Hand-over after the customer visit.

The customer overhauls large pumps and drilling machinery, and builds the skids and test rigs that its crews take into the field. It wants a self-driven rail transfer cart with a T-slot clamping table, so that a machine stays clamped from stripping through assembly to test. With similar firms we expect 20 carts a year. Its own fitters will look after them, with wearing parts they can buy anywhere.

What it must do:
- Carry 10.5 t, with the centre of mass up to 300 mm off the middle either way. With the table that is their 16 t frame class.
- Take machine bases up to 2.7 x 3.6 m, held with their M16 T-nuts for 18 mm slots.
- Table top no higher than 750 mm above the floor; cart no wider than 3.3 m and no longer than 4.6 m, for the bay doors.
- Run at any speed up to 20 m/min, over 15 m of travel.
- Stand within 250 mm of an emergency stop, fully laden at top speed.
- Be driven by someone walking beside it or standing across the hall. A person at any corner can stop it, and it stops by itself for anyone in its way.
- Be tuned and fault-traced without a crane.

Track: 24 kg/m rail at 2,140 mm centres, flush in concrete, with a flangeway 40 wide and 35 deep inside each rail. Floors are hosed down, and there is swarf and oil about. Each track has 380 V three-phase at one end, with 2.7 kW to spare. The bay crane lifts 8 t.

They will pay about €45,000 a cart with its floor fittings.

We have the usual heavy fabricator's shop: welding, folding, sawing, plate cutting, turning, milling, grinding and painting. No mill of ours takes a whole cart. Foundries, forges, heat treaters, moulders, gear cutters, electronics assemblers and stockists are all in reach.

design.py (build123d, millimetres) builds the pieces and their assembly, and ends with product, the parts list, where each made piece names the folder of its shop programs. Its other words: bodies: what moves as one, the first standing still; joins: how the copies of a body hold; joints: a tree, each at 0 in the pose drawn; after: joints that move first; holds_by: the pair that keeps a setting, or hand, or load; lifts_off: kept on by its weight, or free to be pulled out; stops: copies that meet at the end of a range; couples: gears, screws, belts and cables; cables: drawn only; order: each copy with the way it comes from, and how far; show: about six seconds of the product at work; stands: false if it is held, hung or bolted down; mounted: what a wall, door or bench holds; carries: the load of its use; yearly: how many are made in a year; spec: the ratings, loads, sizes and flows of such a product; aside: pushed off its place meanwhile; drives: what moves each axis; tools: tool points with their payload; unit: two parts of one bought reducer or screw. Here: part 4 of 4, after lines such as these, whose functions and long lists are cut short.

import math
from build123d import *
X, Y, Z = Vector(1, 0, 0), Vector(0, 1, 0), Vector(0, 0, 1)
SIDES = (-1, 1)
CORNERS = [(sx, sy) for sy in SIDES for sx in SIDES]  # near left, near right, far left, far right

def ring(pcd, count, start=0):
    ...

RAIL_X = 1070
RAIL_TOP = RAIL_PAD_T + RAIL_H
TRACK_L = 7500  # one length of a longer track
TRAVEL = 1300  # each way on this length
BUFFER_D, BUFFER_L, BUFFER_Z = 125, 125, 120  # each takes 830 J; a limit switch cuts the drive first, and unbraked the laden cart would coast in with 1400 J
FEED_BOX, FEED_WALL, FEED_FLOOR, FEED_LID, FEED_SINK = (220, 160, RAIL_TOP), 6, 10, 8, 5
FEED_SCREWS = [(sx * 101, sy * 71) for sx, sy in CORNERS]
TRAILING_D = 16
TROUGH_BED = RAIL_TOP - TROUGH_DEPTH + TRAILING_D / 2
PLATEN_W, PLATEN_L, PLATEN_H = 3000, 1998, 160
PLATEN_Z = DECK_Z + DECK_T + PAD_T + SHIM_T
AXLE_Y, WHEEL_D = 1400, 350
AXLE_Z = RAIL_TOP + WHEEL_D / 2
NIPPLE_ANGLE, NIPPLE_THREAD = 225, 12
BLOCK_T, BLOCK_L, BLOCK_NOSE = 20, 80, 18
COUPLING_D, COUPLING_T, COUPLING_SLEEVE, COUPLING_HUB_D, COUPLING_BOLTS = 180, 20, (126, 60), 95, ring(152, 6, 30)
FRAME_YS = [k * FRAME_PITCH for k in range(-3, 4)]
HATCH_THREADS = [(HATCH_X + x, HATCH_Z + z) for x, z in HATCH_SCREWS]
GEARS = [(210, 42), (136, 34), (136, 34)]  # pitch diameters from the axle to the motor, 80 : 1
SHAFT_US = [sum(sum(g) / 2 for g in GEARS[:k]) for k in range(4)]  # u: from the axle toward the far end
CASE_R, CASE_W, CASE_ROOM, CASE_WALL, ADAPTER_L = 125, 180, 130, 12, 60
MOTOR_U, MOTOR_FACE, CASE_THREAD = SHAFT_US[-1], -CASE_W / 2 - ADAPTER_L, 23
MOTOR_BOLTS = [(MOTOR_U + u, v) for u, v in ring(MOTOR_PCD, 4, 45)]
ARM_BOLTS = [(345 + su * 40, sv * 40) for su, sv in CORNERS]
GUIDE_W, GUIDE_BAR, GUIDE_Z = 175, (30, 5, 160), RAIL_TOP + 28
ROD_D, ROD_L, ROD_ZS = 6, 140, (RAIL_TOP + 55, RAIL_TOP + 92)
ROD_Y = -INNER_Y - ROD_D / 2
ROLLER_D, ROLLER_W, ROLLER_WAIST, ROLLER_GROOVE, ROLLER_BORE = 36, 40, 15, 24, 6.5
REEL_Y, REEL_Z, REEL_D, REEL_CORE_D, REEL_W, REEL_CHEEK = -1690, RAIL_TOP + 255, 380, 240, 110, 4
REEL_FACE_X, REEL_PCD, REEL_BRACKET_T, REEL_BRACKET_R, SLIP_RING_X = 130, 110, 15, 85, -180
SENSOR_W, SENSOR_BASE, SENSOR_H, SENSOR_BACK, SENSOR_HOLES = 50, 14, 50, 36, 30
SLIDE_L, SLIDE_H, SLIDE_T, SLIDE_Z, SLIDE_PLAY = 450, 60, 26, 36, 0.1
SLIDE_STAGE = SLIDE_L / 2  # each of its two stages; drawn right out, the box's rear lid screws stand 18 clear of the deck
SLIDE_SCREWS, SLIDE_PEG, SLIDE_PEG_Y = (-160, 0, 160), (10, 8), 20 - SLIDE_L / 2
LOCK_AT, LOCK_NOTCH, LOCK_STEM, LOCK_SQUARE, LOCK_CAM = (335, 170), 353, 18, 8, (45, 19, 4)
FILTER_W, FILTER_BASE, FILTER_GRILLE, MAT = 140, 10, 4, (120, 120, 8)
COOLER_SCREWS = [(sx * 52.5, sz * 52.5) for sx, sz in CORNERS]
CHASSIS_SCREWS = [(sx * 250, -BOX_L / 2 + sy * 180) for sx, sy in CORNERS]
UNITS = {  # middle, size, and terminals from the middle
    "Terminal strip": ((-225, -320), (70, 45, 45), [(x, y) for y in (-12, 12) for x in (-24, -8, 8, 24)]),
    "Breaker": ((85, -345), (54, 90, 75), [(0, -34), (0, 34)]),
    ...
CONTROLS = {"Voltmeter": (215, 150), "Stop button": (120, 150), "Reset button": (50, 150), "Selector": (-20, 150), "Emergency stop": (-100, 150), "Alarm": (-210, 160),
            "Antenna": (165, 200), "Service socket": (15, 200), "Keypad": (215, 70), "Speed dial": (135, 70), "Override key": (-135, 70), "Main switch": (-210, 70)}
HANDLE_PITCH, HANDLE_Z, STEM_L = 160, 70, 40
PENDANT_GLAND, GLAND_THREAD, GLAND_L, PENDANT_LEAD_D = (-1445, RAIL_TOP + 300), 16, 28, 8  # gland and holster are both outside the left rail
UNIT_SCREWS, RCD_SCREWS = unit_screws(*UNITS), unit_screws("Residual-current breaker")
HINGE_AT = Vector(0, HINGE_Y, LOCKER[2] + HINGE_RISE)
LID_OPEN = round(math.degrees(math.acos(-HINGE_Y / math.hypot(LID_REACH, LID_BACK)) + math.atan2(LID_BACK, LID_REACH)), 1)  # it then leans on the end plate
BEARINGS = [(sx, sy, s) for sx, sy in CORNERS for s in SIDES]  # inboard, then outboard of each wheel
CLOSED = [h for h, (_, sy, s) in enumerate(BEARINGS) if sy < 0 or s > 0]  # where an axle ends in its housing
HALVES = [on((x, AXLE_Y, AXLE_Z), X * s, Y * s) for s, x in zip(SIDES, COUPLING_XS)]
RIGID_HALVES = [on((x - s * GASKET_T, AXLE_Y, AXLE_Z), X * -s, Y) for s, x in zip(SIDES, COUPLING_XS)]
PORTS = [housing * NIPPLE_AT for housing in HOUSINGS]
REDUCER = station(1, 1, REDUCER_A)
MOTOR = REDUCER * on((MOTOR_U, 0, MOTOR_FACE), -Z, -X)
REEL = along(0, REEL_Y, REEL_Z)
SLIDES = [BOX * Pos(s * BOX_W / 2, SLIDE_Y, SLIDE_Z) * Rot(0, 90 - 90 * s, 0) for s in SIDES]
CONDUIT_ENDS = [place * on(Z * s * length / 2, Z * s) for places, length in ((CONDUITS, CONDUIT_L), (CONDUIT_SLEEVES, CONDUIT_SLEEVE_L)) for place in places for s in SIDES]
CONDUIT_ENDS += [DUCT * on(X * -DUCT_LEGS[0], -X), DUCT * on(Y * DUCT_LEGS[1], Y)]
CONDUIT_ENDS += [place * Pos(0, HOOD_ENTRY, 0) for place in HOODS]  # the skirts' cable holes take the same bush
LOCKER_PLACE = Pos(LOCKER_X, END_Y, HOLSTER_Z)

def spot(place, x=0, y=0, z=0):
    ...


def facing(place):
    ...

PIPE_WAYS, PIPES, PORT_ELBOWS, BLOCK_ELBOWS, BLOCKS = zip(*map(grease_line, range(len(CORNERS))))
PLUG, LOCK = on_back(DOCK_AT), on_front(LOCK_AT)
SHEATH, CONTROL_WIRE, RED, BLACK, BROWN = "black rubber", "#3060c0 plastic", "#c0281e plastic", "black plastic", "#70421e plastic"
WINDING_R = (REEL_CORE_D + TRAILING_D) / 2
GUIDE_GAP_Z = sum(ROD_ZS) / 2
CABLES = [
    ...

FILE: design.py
    {"d": TRAILING_D, "finish": SHEATH, "through": [
        *[["reel drum", [-TRAILING_D * a / math.tau, REEL_Y + WINDING_R * math.sin(a), REEL_Z - WINDING_R * math.cos(a)], [0, -math.cos(a), -math.sin(a)]] for a in (k * math.tau / 8 for k in range(20, 0, -1))],
        ["cart", [0, REEL_Y, REEL_Z - WINDING_R], [0, -1, -0.05]], ["cart", [0, ROD_Y, GUIDE_GAP_Z], [0, -1, -0.25]], ["cart", [0, ROD_Y - 380, TROUGH_BED + 4], [0, -1, 0]],
        ["track", [0, -TRACK_L / 2 - FEED_WALL, TROUGH_BED], [0, -1, 0]]]},
]

# ---------------------------------------------------------------- parts list

STEEL, YELLOW, GREY, PLATED = "mild steel S235", "#e8a012 paint", "#d4d4d0 paint", "zinc steel"
MOTOR_UNIT = "three-phase brake motor 380 V 2.2 kW 1450 rpm, flange FF215, with spring-applied brake 20 N m 24 V"
REDUCER_UNIT = "three-stage helical gearbox reducer 80:1, 2000 N m, hollow shaft 70"
BEARING_UNIT = "spherical roller bearing 22216 W33, 80 x 140 x 33"
REEL_UNIT = "spring cable reel with 5 slip rings, two of them for earth, 500 V 25 A"
SLIDE_UNIT = "full-extension telescopic slide 450 with end stops, 150 kg a pair"
LOCK_UNIT = "quarter-turn lock for a 22 mm hole, square 8"
LOCKER_UNIT = "wall case 110 x 95 x 205 with hinged lid"


def made(count, material, finish, **more):
    return count, {"material": material, "finish": finish, **more}


def bought(count, name, finish=None, material=None, grams=None, **more):
    return count, {"bought": name, **{key: value for key, value in (("finish", finish), ("material", material), ("grams", grams)) if value}, **more}


def threads(male, d, pitch, starts, run):
    return [{"male": male, "d": d, "pitch": pitch, "from": list(p), "to": list(Vector(p) + Z * run)} for p in starts]


def device(count, name, finish, grams):
    return bought(count, name, finish, "PC", grams, threads=threads(True, 22, 1, [(0, 0, 0)], -18))


PARTS = {
    "Rail": bought(2, "light rail 24 kg/m", "#77726c paint", "steel C45", 184000),
    "Rail pad": bought(2, "clip-on rail pad", SHEATH, "rubber EPDM", 16000),
    "Trough kerb": made(4, STEEL, "#8c837c paint"), "Trough bed": made(2, STEEL, "#4a4a4a paint"),
    "Track stop": bought(4, "bolt-on rail end stop", YELLOW, "cast steel", 24000, threads=[{"male": False, "d": 12, "pitch": 1.75, "from": [0, 0, BUFFER_Z], "to": [0, 30, BUFFER_Z]}]),
    "Track buffer": bought(4, "cellular polyurethane buffer 125 x 125 with M12 stud", SHEATH, "foam", 1100, threads=threads(True, 12, 1.75, [(0, 0, 0)], -24)),
    "Stop bolt": bought(8, "ISO4017 M16x150"), "Stop nut": bought(8, "ISO4032 M16 with thread lock"),
    "Feed box": bought(1, "floor connector box 380 V 16 A with cable clamps and earth terminals", "#6a6a6a paint", "aluminium A380", 2000,
                       threads=threads(False, 5, 0.8, [(*p, FEED_BOX[2] - FEED_LID) for p in FEED_SCREWS] + [(*p, FEED_FLOOR) for p in RCD_SCREWS], 1 - FEED_FLOOR)),
    "Feed lid": bought(1, "sealed lid for the floor connector box", "#6a6a6a paint", "aluminium A380"), "Feed screw": bought(6, "ISO4762 M5x10"),
    "Residual-current breaker": bought(1, "residual-current breaker, 4 poles, 25 A, type B, 30 mA", "#e4e4e0 plastic", "PA6-GF30 V0", 450), "Limit target": made(4, STEEL, "#8c837c paint"),
    "Deck": made(1, STEEL, YELLOW), "Beam web": made(4, STEEL, YELLOW), "Beam flange": made(2, STEEL, YELLOW),
    "Diaphragm": made(14, STEEL, YELLOW), "Cross beam": made(14, STEEL, YELLOW), "Housing seat": made(8, STEEL, YELLOW), "Side seat": made(8, STEEL, YELLOW),
    "Deck rib": made(12, STEEL, YELLOW), "Outrigger": made(14, STEEL, YELLOW), "Lifting doubler": made(4, STEEL, YELLOW),
    "Near end plate": made(1, STEEL, YELLOW), "Far end plate": made(1, STEEL, YELLOW), "Left skirt": made(1, STEEL, YELLOW), "Right skirt": made(1, STEEL, YELLOW),
    "Bolting pad": made(12, STEEL, "#3c3c3c paint"), "Middle pad": made(6, STEEL, "#3c3c3c paint"), "Torque lug": made(2, STEEL, YELLOW), "Lug base": made(1, STEEL, YELLOW), "Reel bracket": made(1, STEEL, YELLOW),
    "Box runner": made(2, STEEL, YELLOW), "Runner hanger": made(1, STEEL, YELLOW), "Holster": made(1, STEEL, YELLOW), "Cable tray": made(1, STEEL, YELLOW), "Grease block": made(4, STEEL, YELLOW),
    "Limit bracket": made(3, STEEL, YELLOW), "Conduit": made(4, STEEL, YELLOW), "Conduit sleeve": made(2, STEEL, YELLOW), "Drive conduit": made(1, STEEL, YELLOW),
    "Conduit bush": bought(18, "push-in rubber end bush for conduit 42", SHEATH, "rubber EPDM"),
    "Cable clip": bought(5, "rubber-lined steel cable clip 20", PLATED, STEEL), "Deck screw": bought(7, "ISO4762 M5x12 with thread lock"),
    "Guide bar": made(2, STEEL, YELLOW), "Guide rod": made(2, "structural steel S355", YELLOW), "Guide roller": made(2, STEEL, YELLOW),
    "Alarm niche": made(1, STEEL, YELLOW), "Stop hood": made(4, STEEL, YELLOW), "Hood screw": bought(16, "ISO7380 M6x12 with thread lock"),
    "Hatch": made(1, STEEL, YELLOW), "Reel cover": made(1, STEEL, YELLOW), "Panel screw": bought(15, "ISO7380 M8x16 with thread lock"),
    "Bolting shim": made(12, "steel DC01", "steel"), "Middle shim": made(6, "steel DC01", "steel"), "Nameplate": made(1, "brass C260", "brass"),
    # Only the platens' sides are blue, their planed faces bare
    "Platen": bought(2, "cast-iron T-slot floor plate 3000 x 2000 x 160, planed, slots DIN 650 18 H12", "#17497e paint", "cast iron", inside="#2e2e30 paint"),
    "Platen washer": bought(12, "ISO7089 M20"), "Platen bolt": bought(12, "ISO4762 M20x160 with thread lock"),
    "Axle end": made(2, "alloy steel 42CrMo4", "steel"), "Coupled axle end": made(1, "alloy steel 42CrMo4", "steel"), "Driven axle end": made(1, "alloy steel 42CrMo4", "steel"),
    "Wheel": made(4, "alloy steel 42CrMo4", "#c8431c paint"), "Wheel key": bought(4, "parallel key DIN 6885 A 28x16x90", "steel", "steel C45"),
    "Spacer": made(2, "steel C45", "steel"), "Floating shaft": made(1, "structural steel S355", "#303030 paint"), "Shaft stub": made(2, "structural steel S355", "#303030 paint"),
    "Rigid half": bought(2, "rigid half of a gear coupling, 3000 N m, bore 60", "blackened steel", "steel C45"), "Coupling gasket": bought(2, "flange gasket of a gear coupling, 3000 N m", "#6e5a3c paint", "card"),
    "Coupling half": bought(2, "flexible half of a gear coupling, 3000 N m, bore 60", "blackened steel", "steel C45"), "Coupling key": bought(4, "parallel key DIN 6885 A 18x11x63", "steel", "steel C45"),
    "Coupling bolt": bought(12, "ISO4762 M12x55"), "Coupling nut": bought(12, "ISO4032 M12 with thread lock"),
    "Retainer": made(6, "steel C45", "blackened steel"), "Retainer bolt": bought(18, "ISO4017 M10x30 with thread lock"),
    "Bearing housing": made(8, "ductile iron", "#303030 paint"),
    "Bearing outer ring": bought(8, BEARING_UNIT, "steel", "bearing steel 100Cr6", 800), "Bearing inner ring": bought(8, BEARING_UNIT, "steel", "bearing steel 100Cr6", 1300),
    "Locating ring": made(8, "steel DC01", "steel"),
    "Seal cover": made(8, "steel C45", "#303030 paint"), "Drive cover": made(2, "steel C45", "#303030 paint"), "Blind cover": made(6, "steel C45", "#303030 paint"),
    "Shaft seal": bought(10, "radial shaft seal DIN 3760 95x120x12", SHEATH, "rubber NBR", 70), "Cover screw": bought(32, "ISO4762 M8x100 with thread lock"),
    "Grease nipple": bought(8, "grease nipple DIN 71412 A M10x1", PLATED, STEEL, threads=threads(True, 10, 1, [(0, 0, 0)], -7)),
    "Grease elbow": bought(8, "swivel elbow M10x1 for tube 6, with cutting ring", PLATED, STEEL, threads=threads(True, 10, 1, [(0, 0, 0)], -7)), "Grease pipe": made(4, STEEL, PLATED),
    "Seat key": bought(8, "parallel key DIN 6885 A 20x12x80", "steel", "steel C45"), "Housing shim": made(16, "steel DC01", "steel"),
    "Housing washer": bought(32, "hard small washer ISO 7092, size 16", PLATED, "steel C45"), "Housing bolt": bought(32, "ISO4762 M16x50 with thread lock"),
    "Reducer key": bought(1, "parallel key DIN 6885 A 20x12x160", "steel", "steel C45"),
    "Reducer case": bought(1, REDUCER_UNIT, "#2468b4 paint", "cast iron", 85000, threads=threads(False, 12, 1.75, [(*p, MOTOR_FACE) for p in MOTOR_BOLTS], CASE_THREAD) + threads(False, 16, 2, [(*p, CASE_W / 2) for p in ARM_BOLTS], -CASE_THREAD)),
    **{name: bought(1, REDUCER_UNIT, "steel", "case-hardening steel 16MnCr5") for name in ("Reducer output", "Reducer slow shaft", "Reducer fast shaft", "Reducer input")},
    "Motor stator": bought(1, MOTOR_UNIT, "#2468b4 paint", "cast iron", 28000), "Motor rotor": bought(1, MOTOR_UNIT, "steel", STEEL, 10000),
    "Brake hub": bought(1, MOTOR_UNIT, "blackened steel", "steel C45"), "Brake disc": bought(1, MOTOR_UNIT, "#4a3428 plastic", "bakelite"),
    "Brake plate": bought(1, MOTOR_UNIT, "steel", STEEL), "Brake coil": bought(1, MOTOR_UNIT, PLATED, STEEL),
    "Motor fan": bought(1, MOTOR_UNIT, BLACK, "PP"), "Fan cowl": bought(1, MOTOR_UNIT, "#2468b4 paint", STEEL, 900),
    "Drive screw": bought(8, "ISO4762 M12x35 with thread lock"), "Arm screw": bought(4, "ISO4762 M16x35 with thread lock"), "Torque arm": made(1, STEEL, "#303030 paint"),
    "Torque bush": bought(1, "rubber-metal bush 20x45x46", SHEATH, "rubber NR", 200),
    "Torque washer": bought(4, "ISO7089 M20"), "Torque bolt": bought(1, "ISO4017 M20x110"), "Torque nut": bought(1, "ISO4032 M20 with thread lock"),
    "Cable lug": bought(2, "cable lug 2.5 mm2 M8", "tin", "copper"), "Lug screw": bought(2, "ISO4762 M8x16"),
    "Earth lock washer": bought(4, "serrated lock washer DIN 6798 A 8.4", PLATED, "spring steel"), "Chassis lock washer": bought(1, "serrated lock washer DIN 6798 A 5.3", PLATED, "spring steel"),
    "Limit switch": bought(2, "inductive proximity switch 24 V, three wires, PNP, drop 2 V at most, normally closed, range 40 mm", "#e0b020 plastic", "PBT-GF30", 250), "Limit screw": bought(6, "ISO4762 M5x50 with thread lock"),
    "Final limit switch": bought(1, "fail-safe inductive proximity switch 24 V 1 W, two channels with potential-free contacts, normally closed, range 40 mm", "#e0b020 plastic", "PBT-GF30", 280),
    "Reel spindle": bought(1, REEL_UNIT, "#505458 paint", STEEL, 9000, threads=threads(False, 12, 1.75, [(*p, REEL_FACE_X) for p in ring(REEL_PCD, 4, 45)], -20)),
    "Reel drum": bought(1, REEL_UNIT, "#c8431c paint", STEEL, 24000),
    "Sensor shelf": made(2, STEEL, PLATED),
    "Obstacle sensor": bought(2, "photoelectric obstacle sensor 24 V 2 W", "#3c1412 plastic", "PC", 130, threads=threads(False, 4, 0.7, [(s * SENSOR_HOLES / 2, 0, 0) for s in SIDES], 10)),
    "Sensor screw": bought(4, "ISO4762 M4x16"), "Shelf screw": bought(4, "ISO7380 M5x20", YELLOW),
    "Box tub": made(1, "steel DC01", GREY), "Box back": made(1, STEEL, GREY), "Box front": made(1, "steel DC01", GREY), "Box lid": made(1, "steel DC01", GREY),
    "Box rim": made(2, "steel DC01", GREY), "Lid gasket": made(1, "foam", SHEATH),
    "Lid standoff": bought(10, "STANDOFF M4x4"), "Lid screw": bought(10, "ISO7045 M4x8"), "Chassis standoff": bought(4, "STANDOFF M5x10"),
    **{name: bought(2, SLIDE_UNIT, PLATED, STEEL, grams, threads=[{"male": False, "d": 6, "pitch": 1, "from": [x0, y, 0], "to": [x1, y, 0]} for y in SLIDE_SCREWS])
       for name, grams, x0, x1 in (("Slide inner", 900, 0, 12), ("Slide outer", 1500, SLIDE_T, SLIDE_T - 7.5))},
    "Slide middle": bought(2, SLIDE_UNIT, PLATED, STEEL, 900), "Slide screw": bought(6, "ISO7380 M6x12 with thread lock"),
    "Slide shim": made(2, "steel DC01", "steel"), "Runner washer": bought(6, "ISO7089 M6"), "Runner screw": bought(6, "ISO7380 M6x16 with thread lock"),
    "Box lock": bought(1, LOCK_UNIT, "chrome", "zinc", threads=threads(True, 22, 1, [(0, 0, 0)], -LOCK_STEM)),
    "Lock spindle": bought(1, LOCK_UNIT, "chrome", "zinc", threads=threads(False, 5, 0.8, [(0, 0, -LOCK_STEM - 0.1 - LOCK_CAM[2])], 10)),
    "Lock cam": bought(1, "cranked cam 45 for a quarter-turn lock", PLATED, STEEL), "Lock screw": bought(1, "ISO7380 M5x8 with thread lock"),
    "Dock plug": bought(1, "docking connector plug, 64 poles, 830 V 16 A, with two leading earths", "#505458 plastic", "PC V0", 650), "Plug screw": bought(4, "ISO4762 M5x10"),
    "Dock socket": bought(1, "docking connector socket, 64 poles, 830 V 16 A, floating, with glands", "#505458 plastic", "PC V0", 1200), "Socket screw": bought(4, "ISO4762 M5x16"),
    "Box fan": bought(1, "fan 120 x 25 with guard, 24 V 4 W", BLACK, "PBT-GF30", 160), "Fan screw": bought(4, "ISO4762 M4x35"), "Filter screw": bought(4, "ISO4762 M4x10"),
    "Filter frame": bought(2, "filter frame for a 120 fan, with grille and brass inserts", "#c8c8c4 plastic", "ABS V0", threads=threads(False, 4, 0.7, [(*p, 0) for p in COOLER_SCREWS], FILTER_BASE)),
    "Filter mat": bought(2, "air filter mat G3, 120 x 120 x 8", "#f0f0ec plastic", "felt", 3),
    "Chassis plate": made(1, STEEL, PLATED), "Chassis screw": bought(19, "ISO4762 M5x10"),
    "Terminal strip": bought(1, "terminal strip, 8 double-deck ways, with two earth terminals", "#9a9a96 plastic", "PA6 V0", 150),
    "Breaker": bought(1, "circuit breaker, 3 poles, C 16 A", "#e4e4e0 plastic", "PA6-GF30 V0", 400),
    "Contactor": bought(1, "main contactor, 3 poles, 25 A, with mirror contact, coil 24 V 6 W", "#303030 plastic", "PA6-GF30 V0", 550),
    "Inverter": bought(1, "frequency inverter 380 V 4 kW with precharge, brake chopper, brake relay and safe torque off", "#202020 paint", "aluminium A380", 2300),
    "Braking resistor": bought(1, "aluminium-clad braking resistor 150 ohm 300 W, IP65, with thermal contact 180 C", "aluminium", "aluminium 6063-T6", 700),
    "Safety relay": bought(1, "two-channel safety relay 24 V 2 W with cross-fault detection, monitored reset and three contacts 6 A", "#e0b020 plastic", "PA6 V0", 200),
    "Radio receiver": bought(1, "radio remote receiver 24 V 3 W with two stop relays", "#e0b020 plastic", "ABS V0", 300),
    "Control supply": bought(1, "control supply 380 V AC to 24 V DC 100 W, fused", "aluminium", "aluminium 5052-H32", 400),
    "Board standoff": bought(8, "STANDOFF M3x12"), "Relay board": made(1, "FR4", "green"), "Board screw": bought(8, "ISO7045 M3x6"),
    "Main switch": device(1, "main switch, 3 poles, 25 A, lockable, for a 22 mm hole", RED, 200),
    "Speed dial": device(1, "potentiometer unit 22 mm, 5 kilohm", BLACK, 40),
    "Voltmeter": device(1, "panel voltmeter 0 to 500 V AC", BLACK, 70), "Stop button": device(1, "push button 22 mm, two contacts normally closed, 24 V 3 A", RED, 30),
    "Reset button": device(1, "push button 22 mm, normally open, 24 V 3 A", "#1e8c3c plastic", 30), "Selector": device(1, "selector switch 22 mm, 3 positions, 24 V 3 A", BLACK, 35),
    "Antenna": device(1, "stub antenna 433 MHz", BLACK, 40), "Pendant gland": bought(1, "cable gland M16x1.5", BLACK, "PA6", 10, threads=threads(True, GLAND_THREAD, 1.5, [(0, 0, 0)], -8)),
    "Emergency stop": device(5, "emergency stop button 22 mm, two contacts normally closed, 24 V 3 A", RED, 50), "Alarm": device(2, "warning lamp and sounder 24 V 5 W", "#e0301e plastic", 180),
    "Keypad": device(1, "remote keypad of the inverter, with display and data port, for a 22 mm hole", "#303030 plastic", 140),
    "Service socket": device(1, "panel socket, 8 poles, with cap, for a 22 mm hole", BLACK, 30), "Override key": device(1, "key switch 22 mm with spring return, two contacts normally open, 24 V 3 A", "chrome", 70),
    "Panel nut": bought(18, "fixing nut M22x1", BLACK, "PA6", 3, threads=threads(False, 22, 1, [(0, 0, 0)], 7)),
    "Handle": bought(1, "bow handle 160, M6", "chrome", STEEL, threads=threads(False, 6, 1, [(s * HANDLE_PITCH / 2, 0, 0) for s in SIDES], 12)), "Handle screw": bought(2, "ISO4762 M6x12 with thread lock"),
    "Pendant": bought(1, "pendant station, 6 keys and emergency stop, each with two contacts, 24 V", "#d83c1e plastic", "ABS", 500),
    "Transmitter": bought(1, "radio remote transmitter, 4 keys and emergency stop", "#e0b020 plastic", "ABS", 250),
    **{name: bought(1, LOCKER_UNIT, "#b4b4b0 plastic", "ABS") for name in ("Transmitter case", "Case lid")},
    "Case screw": bought(2, "ISO7380 M8x16 with nylon patch"),  # a liquid lock would crack the ABS
}


def n(name, *numbers):
    """Those copies of a piece, or all of them."""
    return [f"{name}-{k}" for k in numbers or range(1, PARTS[name][0] + 1)]


def every(*names):
    return [copy for name in names for copy in n(name)]


def each(name, per, k):
    """The k-th set of per copies, from 0."""
    return n(name, *range(per * k + 1, per * k + per + 1))


def wheel_copies(k):
    """What turns with wheel k."""
    retained = [j for j, h in enumerate(CLOSED) if h // 2 == k]
    return [AXLE_ENDS[k], *n("Wheel", k + 1), *n("Wheel key", k + 1), *each("Bearing inner ring", 2, k), *[copy for j in retained for copy in n("Retainer", j + 1) + each("Retainer bolt", 3, j)]]


AXLE_ENDS = every("Axle end", "Coupled axle end", "Driven axle end")
SLIDE_MEMBERS = every("Slide inner", "Slide middle", "Slide outer")
FRONT_DEVICES = every("Main switch", "Voltmeter", "Stop button", "Reset button", "Selector", "Speed dial", "Antenna", "Keypad", "Service socket", "Override key", "Handle") + n("Emergency stop", 1) + n("Alarm", 1)
GEARBOX = every("Reducer case", "Reducer output", "Reducer slow shaft", "Reducer fast shaft", "Reducer input")
BRAKE_MOTOR = every("Motor stator", "Motor rotor", "Brake hub", "Brake disc", "Brake plate", "Brake coil", "Motor fan", "Fan cowl")
TRACK = every("Rail", "Rail pad", "Trough kerb", "Trough bed", "Track stop", "Track buffer", "Stop bolt", "Stop nut", "Feed box", "Feed lid", "Feed screw", "Residual-current breaker", "Limit target")
MOVING = {
    "left idler": wheel_copies(0),
    "right idler": wheel_copies(1),
    "driving wheelset": wheel_copies(2) + wheel_copies(3) + every("Spacer", "Floating shaft", "Shaft stub", "Rigid half", "Coupling gasket", "Coupling half", "Coupling key",
                                                                  "Coupling bolt", "Coupling nut", "Reducer key", "Reducer output"),
    "slow shaft": n("Reducer slow shaft"),
    "fast shaft": n("Reducer fast shaft"),
    "motor rotor": every("Motor rotor", "Brake hub", "Brake disc", "Motor fan", "Reducer input"),
    "reel drum": n("Reel drum"),
    "lower roller": n("Guide roller", 1),
    "upper roller": n("Guide roller", 2),
    "left slide": n("Slide middle", 1),
    "right slide": n("Slide middle", 2),
    "box": every("Box tub", "Box back", "Box front", "Box rim", "Box lid", "Lid gasket", "Lid standoff", "Lid screw", "Chassis standoff", "Chassis plate", "Chassis screw", "Chassis lock washer", *UNITS,
                 "Board standoff", "Relay board", "Board screw", "Slide inner", "Slide screw", "Box lock", "Dock plug", "Plug screw", "Box fan", "Fan screw", "Filter frame", "Filter mat", "Filter screw",
                 "Handle screw") + FRONT_DEVICES + each("Panel nut", len(CONTROLS) + 1, 0),
    "case lid": n("Case lid"),
    "box lock": every("Lock spindle", "Lock cam", "Lock screw"),
}
CART = [copy for copy in every(*PARTS) if copy not in TRACK + sum(MOVING.values(), [])]


def join(kind, firsts, seconds):
    return [[a, b, kind] for a in firsts for b in seconds]


def pair(kind, firsts, seconds):
    return [[a, b, kind] for a, b in zip(firsts, seconds, strict=True)]


JOINS = [  # welds are MAG fillets, and their beads are left out
    *join("weld", every("Beam web", "Cross beam", "Deck rib", "Outrigger", "Lifting doubler", "Near end plate", "Far end plate", "Left skirt", "Right skirt",
                        "Bolting pad", "Middle pad", "Lug base", "Reel bracket", "Runner hanger", "Drive conduit") + n("Conduit", 3, 4), n("Deck")),
    *[weld for k in range(len(FRAME_YS) - 1) for weld in join("weld", each("Deck rib", 2, k), n("Cross beam", 2 * k + 2, 2 * k + 3))],
    *join("weld", n("Torque lug"), n("Lug base")),
    *[weld for side in (0, 1) for weld in join("weld", each("Beam web", 2, side), [f"Beam flange-{side + 1}", *each("Diaphragm", 7, side)])],
    *join("weld", n("Beam web", 1, 3), n("Cross beam")),
    *join("weld", n("Beam web", 2), each("Outrigger", 7, 0)), *join("weld", n("Beam web", 4), each("Outrigger", 7, 1)),
    *join("weld", n("Left skirt"), each("Outrigger", 7, 0) + n("Lifting doubler", 1, 3) + n("Grease block", 1, 3) + n("Alarm niche")),
    *join("weld", n("Right skirt"), each("Outrigger", 7, 1) + n("Lifting doubler", 2, 4) + n("Grease block", 2, 4)),
    *join("weld", every("Near end plate", "Far end plate"), every("Beam web", "Left skirt", "Right skirt")),
    *[weld for h in range(8) for weld in join("weld", n("Beam web", h % 4 + 1), n("Housing seat", h + 1) + n("Side seat", h + 1))],
    *join("weld", n("Far end plate"), every("Box runner", "Holster")), *join("weld", n("Runner hanger"), every("Box runner", "Cable tray")),
    *join("weld", n("Conduit", 1, 2), n("Cross beam", 1, 7, 14)), *join("weld", n("Conduit sleeve"), n("Beam web", 1, 2)), *join("weld", n("Limit bracket"), n("Cross beam", 14)),
    *join("weld", n("Guide bar"), every("Near end plate", "Guide rod")),
    *[weld for end in (0, 1) for weld in join("weld", n("Trough bed", end + 1), each("Trough kerb", 2, end))],
    *join("weld", n("Box tub"), every("Box back", "Box front", "Box rim")), *pair("weld", n("Box rim"), every("Box back", "Box front")), *join("weld", n("Floating shaft"), n("Shaft stub")),
    *pair("press", n("Wheel"), AXLE_ENDS), *pair("press", n("Spacer"), AXLE_ENDS[2:]), *pair("press", n("Coupling half"), AXLE_ENDS[2:]), *pair("press", n("Rigid half"), n("Shaft stub")),
    *[fit for k in range(4) for fit in join("press", AXLE_ENDS[k:k + 1], each("Bearing inner ring", 2, k))],
    *pair("press", n("Shaft seal"), every("Seal cover", "Drive cover")), *pair("press", n("Torque bush"), n("Torque arm")), *pair("press", n("Seat key"), n("Housing seat")),
    *join("press", n("Box tub"), each("Lid standoff", 6, 0) + n("Chassis standoff")), *pair("press", n("Box rim", 1, 1, 2, 2), n("Lid standoff", 7, 8, 9, 10)),
    *join("press", n("Chassis plate"), n("Board standoff")), *pair("crimp", n("Grease pipe") * 2, n("Grease elbow")),
    *[fit for k, pipe in enumerate(every("Conduit", "Conduit sleeve", "Drive conduit")) for fit in join("press", [pipe], each("Conduit bush", 2, k))],
    *pair("press", every("Left skirt", "Right skirt") * 2, n("Conduit bush", 15, 16, 17, 18)),
    *pair("glue", every("Nameplate", "Lid gasket"), n("Platen", 1) + n("Box lid")),
    *pair("rests", every("Pendant", "Transmitter", "Middle shim", "Filter mat"), every("Holster", "Transmitter case", "Middle pad", "Filter frame")),
    *pair("clamp", n("Rail pad"), n("Rail")),  # the pad's lips are sprung over the foot; anchored clips and grout hold the rail
]

# ---------------------------------------------------------------- order of assembly; the frame lies upside down until it goes on the rails


def put(copies, way=None, travel=None, path=None):
    if path:
        return {"put": copies, "path": [list(move) for move in path]}
    return {"put": copies, **({"from": list(way), "travel": travel} if way else {})}

def frame_steps():
    steps = [put(n("Deck")), put(n("Conduit", 3, 4), -Z, 50), put(n("Beam web"), -Z, 450), put(n("Diaphragm"), -Z, 450), put(n("Beam flange"), -Z, 50)]
    for k in range(len(FRAME_YS)):
        steps += [put(n("Cross beam", 2 * k + half), path=[Y * 100, Z * -450]) for half in (1, 2)]
        steps += [put(each("Deck rib", 2, k), path=[Y * 100, Z * -450])] * (k < len(FRAME_YS) - 1)
    return steps + [
        put(n("Housing seat"), -Z, 300), put(n("Side seat"), -Z, 300),
        put(n("Outrigger"), -Z, 450), put(n("Conduit sleeve"), -X, 600), put(n("Drive conduit"), -Z, 450), put(n("Conduit", 1, 2) + n("Limit bracket"), -Z, 200),
        {"group": "clevis", "steps": [put(n("Lug base")), put(n("Torque lug"), -Z, 20)]}, put(["@clevis"], -Z, 450),
        put(every("Reel bracket", "Runner hanger"), -Z, 450), put(n("Cable tray"), -Z, 300), put(n("Lifting doubler"), -Z, 450),
        {"group": "left side", "steps": [put(n("Left skirt")), put(n("Alarm niche") + n("Grease block", 1, 3), X, 20)]}, put(["@left side"], -X, 120),
        {"group": "right side", "steps": [put(n("Right skirt")), put(n("Grease block", 2, 4), -X, 20)]}, put(["@right side"], X, 120),
        put(n("Near end plate"), -Y, 50), put(n("Far end plate"), Y, 50),
        put(n("Box runner"), -Z, 200), put(n("Holster"), Y, 80), put(every("Bolting pad", "Middle pad"), Z, 30), put(n("Guide bar"), -Z, 200),
        *[step for k in (1, 2) for step in ({"group": f"roller {k}", "steps": [put(n("Guide rod", k)), put(n("Guide roller", k), X, ROD_L)]}, put([f"@roller {k}"], -Y, 60))],
        *[put([bush], facing(place), 20) for bush, place in zip(n("Conduit bush"), CONDUIT_ENDS)],
        put(every("Cable clip", "Braking resistor"), -Z, 450), put(n("Deck screw"), -Z, 450),
    ]


def sealed(cover, seal, way, reach):
    """A through cover takes its seal from that way, and goes on its axle."""
    name = cover.lower()
    return [{"group": name, "steps": [put([cover]), put(n("Shaft seal", seal), way, 20)]}, put([f"@{name}"], *reach)]


def bearing_steps(h):
    """Each ring goes on bare, over smaller seats only; its housing slips over it afterwards."""
    sx, _, s = BEARINGS[h]
    way = X * sx * s
    reach = (way, 110 if h in CLOSED else 500)
    rings = [[put(n("Locating ring", h + k), *reach)] * (s > 0) for k in (0, 1)]
    steps = [*sealed(f"Seal cover-{h + 1}", h + 1, -way, reach), *rings[0], put(n("Bearing outer ring", h + 1) + n("Bearing inner ring", h + 1), *reach),
             put(n("Bearing housing", h + 1), *reach), put(n("Grease nipple" if s > 0 else "Grease elbow", h // 2 + 1), facing(PORTS[h]), 20), *rings[1]]
    if h in CLOSED:
        k = CLOSED.index(h)
        steps += [put(n("Retainer", k + 1), way, 40), put(each("Retainer bolt", 3, k), way, 60), put(n("Blind cover", k + 1), way, 40)]
    else:
        k = SIDES.index(sx)
        steps += [put(n("Spacer", k + 1), *reach), *sealed(f"Drive cover-{k + 1}", len(BEARINGS) + k + 1, way, reach)]
    return steps + [put(each("Cover screw", 4, h), way, 110)]


def wheel_steps(k):
    sx, sy = CORNERS[k]
    out, end, keyed = X * sx, Y * sy, Y * sx
    steps = [put([AXLE_ENDS[k]]), put(n("Wheel key", k + 1), keyed, 40), put(n("Wheel", k + 1), out, 210), *bearing_steps(2 * k), *bearing_steps(2 * k + 1)]
    if sx > 0 and sy > 0:
        steps += [put(n("Reducer key"), keyed, 30), put(GEARBOX, -out, 330), put(n("Torque arm"), out, 30), put(n("Arm screw"), out, 50), put(n("Torque bush"), out, 60)]
    if sy > 0:
        steps += [put(n("Coupling key", k - 1), keyed, 30), put(n("Coupling half", k - 1), -out, 110)]
    top, side = (4 * k, 4 * k + 2), (4 * k + 1, 4 * k + 3)
    return [
        {"group": f"wheel {k + 1}", "steps": steps}, put(each("Seat key", 2, k), -Z, 300),
        put([f"Housing shim-{j + 1}" for j in top], -Z, 300), put([f"Housing shim-{j + 1}" for j in side], end, 30),
        put([f"@wheel {k + 1}"], path=[(end - Z) * 8, Z * -480]),
        *[put([copy for j in feet for copy in each(name, 2, j)], way, 250) for feet, way in ((top, -Z), (side, end)) for name in ("Housing washer", "Housing bolt")],
        put(n("Grease elbow", k + 5), -out, 30), put(n("Grease nipple", k + 5), out, 40), put(n("Grease pipe", k + 1), path=[PIPE_WAYS[k] * 50, Z * -400]),
    ]


def round_the_shaft(name, k, half, reach):
    """Each bolt or nut of coupling k comes up beside the shaft, and then along it."""
    offsets = [spot(half, x, y).Y - AXLE_Y for x, y in COUPLING_BOLTS]
    return [put([copy], path=[facing(half) * reach, Y * (math.copysign(COUPLING_D / 2 - 4, y - 1) - y), Z * -300]) for copy, y in zip(each(name, len(offsets), k), offsets)]


FLOATING_STEPS = [
    {"group": "floating shaft", "steps": [put(n("Floating shaft")), *[put(n("Shaft stub", k + 1), X * s, 90) for k, s in enumerate(SIDES)], put(n("Coupling key", 3, 4), Y, 30),
                                          *[put(n(name, k + 1), X * s, 90) for name in ("Rigid half", "Coupling gasket") for k, s in enumerate(SIDES)]]},
    put(["@floating shaft"], -Z, 300), *[step for k in (0, 1) for step in round_the_shaft("Coupling bolt", k, RIGID_HALVES[k], 110) + round_the_shaft("Coupling nut", k, HALVES[k], 30)],
]
BOX_STEPS = [
    put(n("Box tub")), put(n("Box back"), -Y, 20), put(n("Box front"), Y, 20), put(n("Box rim"), Z, 30),
    *[put(copies, path=[Z * -10, way * 60, Z * 40]) for copies, way in ((each("Lid standoff", 3, 0), X), (each("Lid standoff", 3, 1), -X), (n("Lid standoff", 7, 8), Y), (n("Lid standoff", 9, 10), -Y))],
    put(n("Chassis standoff"), -Z, 20),
    *[step for k, s in enumerate(SIDES) for step in (put(SLIDE_MEMBERS[k::2], X * s, 60), put(each("Slide screw", 3, k), path=[X * -60 * s, Z * 230]),
                                                       put(n("Filter frame", k + 1), X * s, 60), put(n("Filter mat", k + 1), Z, 140))],
    put(n("Box fan"), path=[X * 40, Z * 180]), put(n("Fan screw"), path=[X * 70, Z * 180]), put(n("Filter screw"), path=[X * -60, Z * 180]),
    {"group": "chassis", "steps": [
        put(n("Chassis plate")), put(n("Board standoff"), -Z, 20), put(every(*UNITS, "Chassis lock washer"), Z, 150), put(n("Chassis screw")[len(CHASSIS_SCREWS):], Z, 150),
        put(n("Relay board"), Z, 150), put(n("Board screw"), Z, 150)]},
    put(["@chassis"], Z, 250), put(n("Chassis screw", 1, 2, 3, 4), Z, 250), put(n("Dock plug"), -Y, 50), put(n("Plug screw"), -Y, 50),
    put(FRONT_DEVICES, Y, 60), put(each("Panel nut", len(CONTROLS), 0) + n("Handle screw"), path=[Y * -39, Z * 200]),
    put(every("Box lock", "Lock spindle"), Y, 40), put(n("Panel nut", len(CONTROLS) + 1), -Y, 40),
    {"group": "lid", "steps": [put(n("Box lid")), put(n("Lid gasket"), -Z, 20)]}, put(["@lid"], Z, 40), put(n("Lid screw"), Z, 40),
]
CART_STEPS = [
    *frame_steps(), put(every("Limit switch", "Final limit switch"), -Z, 200), put(n("Limit screw"), Y, 60), *[step for k in range(4) for step in wheel_steps(k)], *FLOATING_STEPS,
    put(n("Torque washer", 1, 2), path=[Y * 80, Z * -450]), put(n("Torque washer", 3), path=[X * -30, Y * 80, Z * -450]), put(n("Torque bolt"), path=[X * -350, Z * -450]),
    put(n("Torque washer", 4), path=[X * 35, Y * 80, Z * -450]), put(n("Torque nut"), path=[X * 29, Y * 80, Z * -450]),
    put(BRAKE_MOTOR, path=[X * -70, Y * 600]), put(each("Drive screw", 4, 0), path=[X * -520, Z * -300]),
    put(every("Reel spindle", "Reel drum"), path=[X * -30, Z * 450]), put(each("Drive screw", 4, 1), X, 50),
    *[put(copies, X, 30) for copies in (n("Earth lock washer", 1, 2), n("Cable lug"), n("Earth lock washer", 3, 4), n("Lug screw"))],
    *[step for k, s in enumerate(SIDES) for step in (
        {"group": f"sensor {k + 1}", "steps": [put(n("Sensor shelf", k + 1)), put(n("Obstacle sensor", k + 1), Z, 20), put(each("Sensor screw", 2, k), -Z, 50)]},
        put([f"@sensor {k + 1}"], -Z, 300), put(each("Shelf screw", 2, k), Y * s, 30))],
    put(n("Alarm", 2), -X, 100), put(n("Panel nut", 14), X, 50),
    put(n("Pendant gland"), Y, 20), put(n("Dock socket"), Y, 600), put(n("Socket screw"), Y, 600), {"group": "box", "steps": BOX_STEPS}, put(["@box"], Y, 520), put(n("Slide shim"), -Z, 250),
    *[put(each(name, 3, k), path=[X * 80 * s, Z * -250]) for k, s in enumerate(SIDES) for name in ("Runner washer", "Runner screw")],
    *[put(n(name), path=[Y * -150, X * 110, Z * -400]) for name in ("Lock cam", "Lock screw")],
    put(n("Hatch"), Y, 20), put(every("Transmitter case", "Case lid"), Y, 20), put(n("Panel screw")[:len(HATCH_THREADS)] + n("Case screw"), Y, 30),
    put(n("Reel cover"), Z, 20), put(n("Panel screw")[len(HATCH_THREADS):], Z, 30),
]

product = {
    "name": "Cable-reel rail transfer cart with T-slot platen",
    "yearly": 20,
    "pieces": {name: entry if "bought" in entry else {"folder": name.lower().replace(" ", "_"), **entry} for name, (_, entry) in PARTS.items()},
    "bodies": {"track": TRACK, "cart": CART, **MOVING},
    "joins": JOINS,
    "joints": [
        # The cart rolls, guided by its flanges, as far as its track is laid; the range is that of this one length
        {"name": "travel", "type": "slide", "on": "track", "moves": "cart", "at": [0, 0, RAIL_TOP], "axis": [0, 1, 0], "range": [-TRAVEL, TRAVEL], "lifts_off": True},
        *[{"name": name, "type": "hinge", "on": "cart", "moves": name, "at": list(at), "axis": [1, 0, 0]} for name, at in (
            ("left idler", (-RAIL_X, -AXLE_Y, AXLE_Z)), ("right idler", (RAIL_X, -AXLE_Y, AXLE_Z)), ("driving wheelset", (0, AXLE_Y, AXLE_Z)), ("slow shaft", spot(REDUCER, SHAFT_US[1])),
            ("fast shaft", spot(REDUCER, SHAFT_US[2])), ("motor rotor", spot(MOTOR)), ("reel drum", spot(REEL)))],
        # The rollers float along their rods, and only the cable's pull places them
        *[{"name": name, "type": "turn-slide", "on": "cart", "moves": name, "at": [0, ROD_Y, z], "axis": [1, 0, 0], "range": [s * (GUIDE_W - 2 * GUIDE_BAR[0] - ROLLER_W) / 2 for s in SIDES], "holds_by": "load"}
          for name, z in zip(("lower roller", "upper roller"), ROD_ZS)],
        {"name": "box lock", "type": "hinge", "on": "box", "moves": "box lock", "at": list(spot(LOCK)), "axis": [0, -1, 0], "range": [0, 90], "holds_by": ["Box lock-1", "Lock spindle-1"]},
        # The box draws out 450, in the two stages of its slides; the left slide's middle member is dragged along as the right one is
        *[{"name": name, "type": "slide", "on": carrier, "moves": name, "at": list(spot(SLIDES[1])), "axis": [0, 1, 0], "range": [0, SLIDE_STAGE], "after": {"box lock": 90},
           "holds_by": ["Lock cam-1", "Far end plate-1"]} for name, carrier in (("right slide", "cart"), ("box", "right slide"))],
        {"name": "left slide", "type": "slide", "on": "cart", "moves": "left slide", "at": list(spot(SLIDES[0])), "axis": [0, 1, 0], "range": [0, SLIDE_STAGE], "after": {"box lock": 90, "box": SLIDE_STAGE}},
        {"name": "case lid", "type": "hinge", "on": "cart", "moves": "case lid", "at": list(spot(LOCKER_PLACE, *HINGE_AT)), "axis": [1, 0, 0], "range": [0, LID_OPEN], "holds_by": "hand"},
    ],
    "stops": [
        {"joint": "travel", "at": -TRAVEL, "between": ["Near end plate-1", "Track buffer-1"]}, {"joint": "travel", "at": TRAVEL, "between": ["Far end plate-1", "Track buffer-3"]},
        *[{"joint": name, "at": 0, "between": ["Box front-1", "Far end plate-1"]} for name in ("right slide", "box")],
        *[{"joint": name, "at": SLIDE_STAGE, "between": [f"Slide middle-{k}", f"Slide outer-{k}"]} for k, name in ((1, "left slide"), (2, "right slide"))],
        {"joint": "box", "at": SLIDE_STAGE, "between": ["Slide inner-2", "Slide middle-2"]}, {"joint": "left slide", "at": 0, "between": ["Slide middle-1", "Slide inner-1"]},
        {"joint": "case lid", "at": 0, "between": ["Case lid-1", "Transmitter case-1"]}, {"joint": "case lid", "at": LID_OPEN, "between": ["Case lid-1", "Far end plate-1"]},
    ],
    # The motor turns the reducer, the axle and its wheels, which move the cart; the train is listed from the travel backward
    "couples": [
        {"follows": "driving wheelset", "drive": "travel", "between": ["Wheel-4", "Rail-2"], "friction": True},
        *[{"follows": name, "drive": "travel", "between": [f"Wheel-{k}", f"Rail-{k}"], "friction": True} for k, name in ((1, "left idler"), (2, "right idler"))],
        *[{"follows": follows, "drive": drive, "ratio": -wheel_d / pinion_d, "between": [GEARBOX[k + 2], GEARBOX[k + 1]], "unit": True}
          for k, ((wheel_d, pinion_d), drive, follows) in enumerate(zip(GEARS, ("driving wheelset", "slow shaft", "fast shaft"), ("slow shaft", "fast shaft", "motor rotor")))],
        # The cable pulls the drum one way and the reel's own spring winds it back; the ratio is the first layer's
        {"follows": "reel drum", "drive": "travel", "ratio": -math.degrees(1 / WINDING_R), "cable": True},
    ],
    # 14.5 N m x 80 x 0.9 on a wheel radius of 175, at 20 m/min; motor and brake act on the driving wheelset
    # The ramp keeps a laden start near 760 N m at the axle and the brake gives 1600; the peak is the inverter's limit, set to the brake's torque
    "drives": [{"joint": "travel", "by": ["Motor stator-1", "Motor rotor-1"], "rated": 5900, "peak": 9100, "speed": 332, "brake": True}],
    "tools": [{"on": "Platen-1", "at": [0, -100, PLATEN_Z + PLATEN_H], "payload_kg": 10500}],
    "carries": [{"on": n("Platen"), "newtons": 103000}],
    "cables": CABLES,
    "order": [
        put(n("Rail pad") + each("Trough kerb", 2, 0)), put(each("Trough kerb", 2, 1), Z, 130), put(n("Trough bed", 1), Z, 60), put(n("Trough bed", 2), Z, 60),
        put(n("Rail"), Y, TRACK_L + 10), put(every("Feed box", "Limit target"), Z, 130),  # on site the pads are clipped on first, and the rails lowered with them
        put(n("Residual-current breaker"), Z, 130), put(n("Feed screw", 1, 2), Z, 130), put(n("Feed lid"), Z, 20), put(n("Feed screw", 3, 4, 5, 6), Z, 20),
        *[step for k, s in enumerate(SIDES) for step in (put(each("Track stop", 2, k), Y * s, 420), put(each("Track buffer", 2, k), Y * -s, 40),
                                                           put(each("Stop bolt", 4, k), X * s, 170), put(each("Stop nut", 4, k), X * -s, 40))],
        {"group": "cart", "steps": CART_STEPS}, put(["@cart"], Z, 300), put(n("Pendant"), Z, 110),
        {**put(n("Transmitter"), Z, 220), "aside": {"Case lid-1": [0, 120, 0]}},  # the lid stands open
        put(every("Bolting shim", "Middle shim"), Z, 20), put(n("Platen"), Z, 50), put(n("Platen washer"), Z, 50), put(n("Platen bolt"), Z, 200), put(n("Nameplate"), -Y, 20),
        *[step for k, (sx, _) in enumerate(CORNERS) for step in (
            {"group": f"stop {k + 1}", "steps": [put(n("Stop hood", k + 1)), put(n("Emergency stop", k + 2), X * sx, 100), put(n("Panel nut", k + 15), X * -sx, 100)]},
            put([f"@stop {k + 1}"], X * sx, 60), put(each("Hood screw", 4, k), X * sx, 40))],
    ],
    "show": [{"light": True, "seconds": 0.5}, {"move": {"travel": -350}, "seconds": 1.2}, {"move": {"travel": 1000}, "seconds": 4.1}, {"move": {"travel": 0}, "seconds": 3}],
    "stands": False,
    "mounted": every("Rail pad", "Trough kerb", "Feed box", "Limit target"),  # set in the concrete floor
    # Mass: an estimate of 12 t for the cart, and 0.7 t for this length of track
    "spec": {"grams": 12_700_000, "volts": 380, "watts": 2700,
             "flows": [{"of": "grease", "bar": 100, "in": list(spot(block, BLOCK_T / 2, 0, BLOCK_T / 2)), "out": list(spot(port, z=-NIPPLE_THREAD)), "bore": 3} for block, port in zip(BLOCKS, PORTS[::2])]},
}
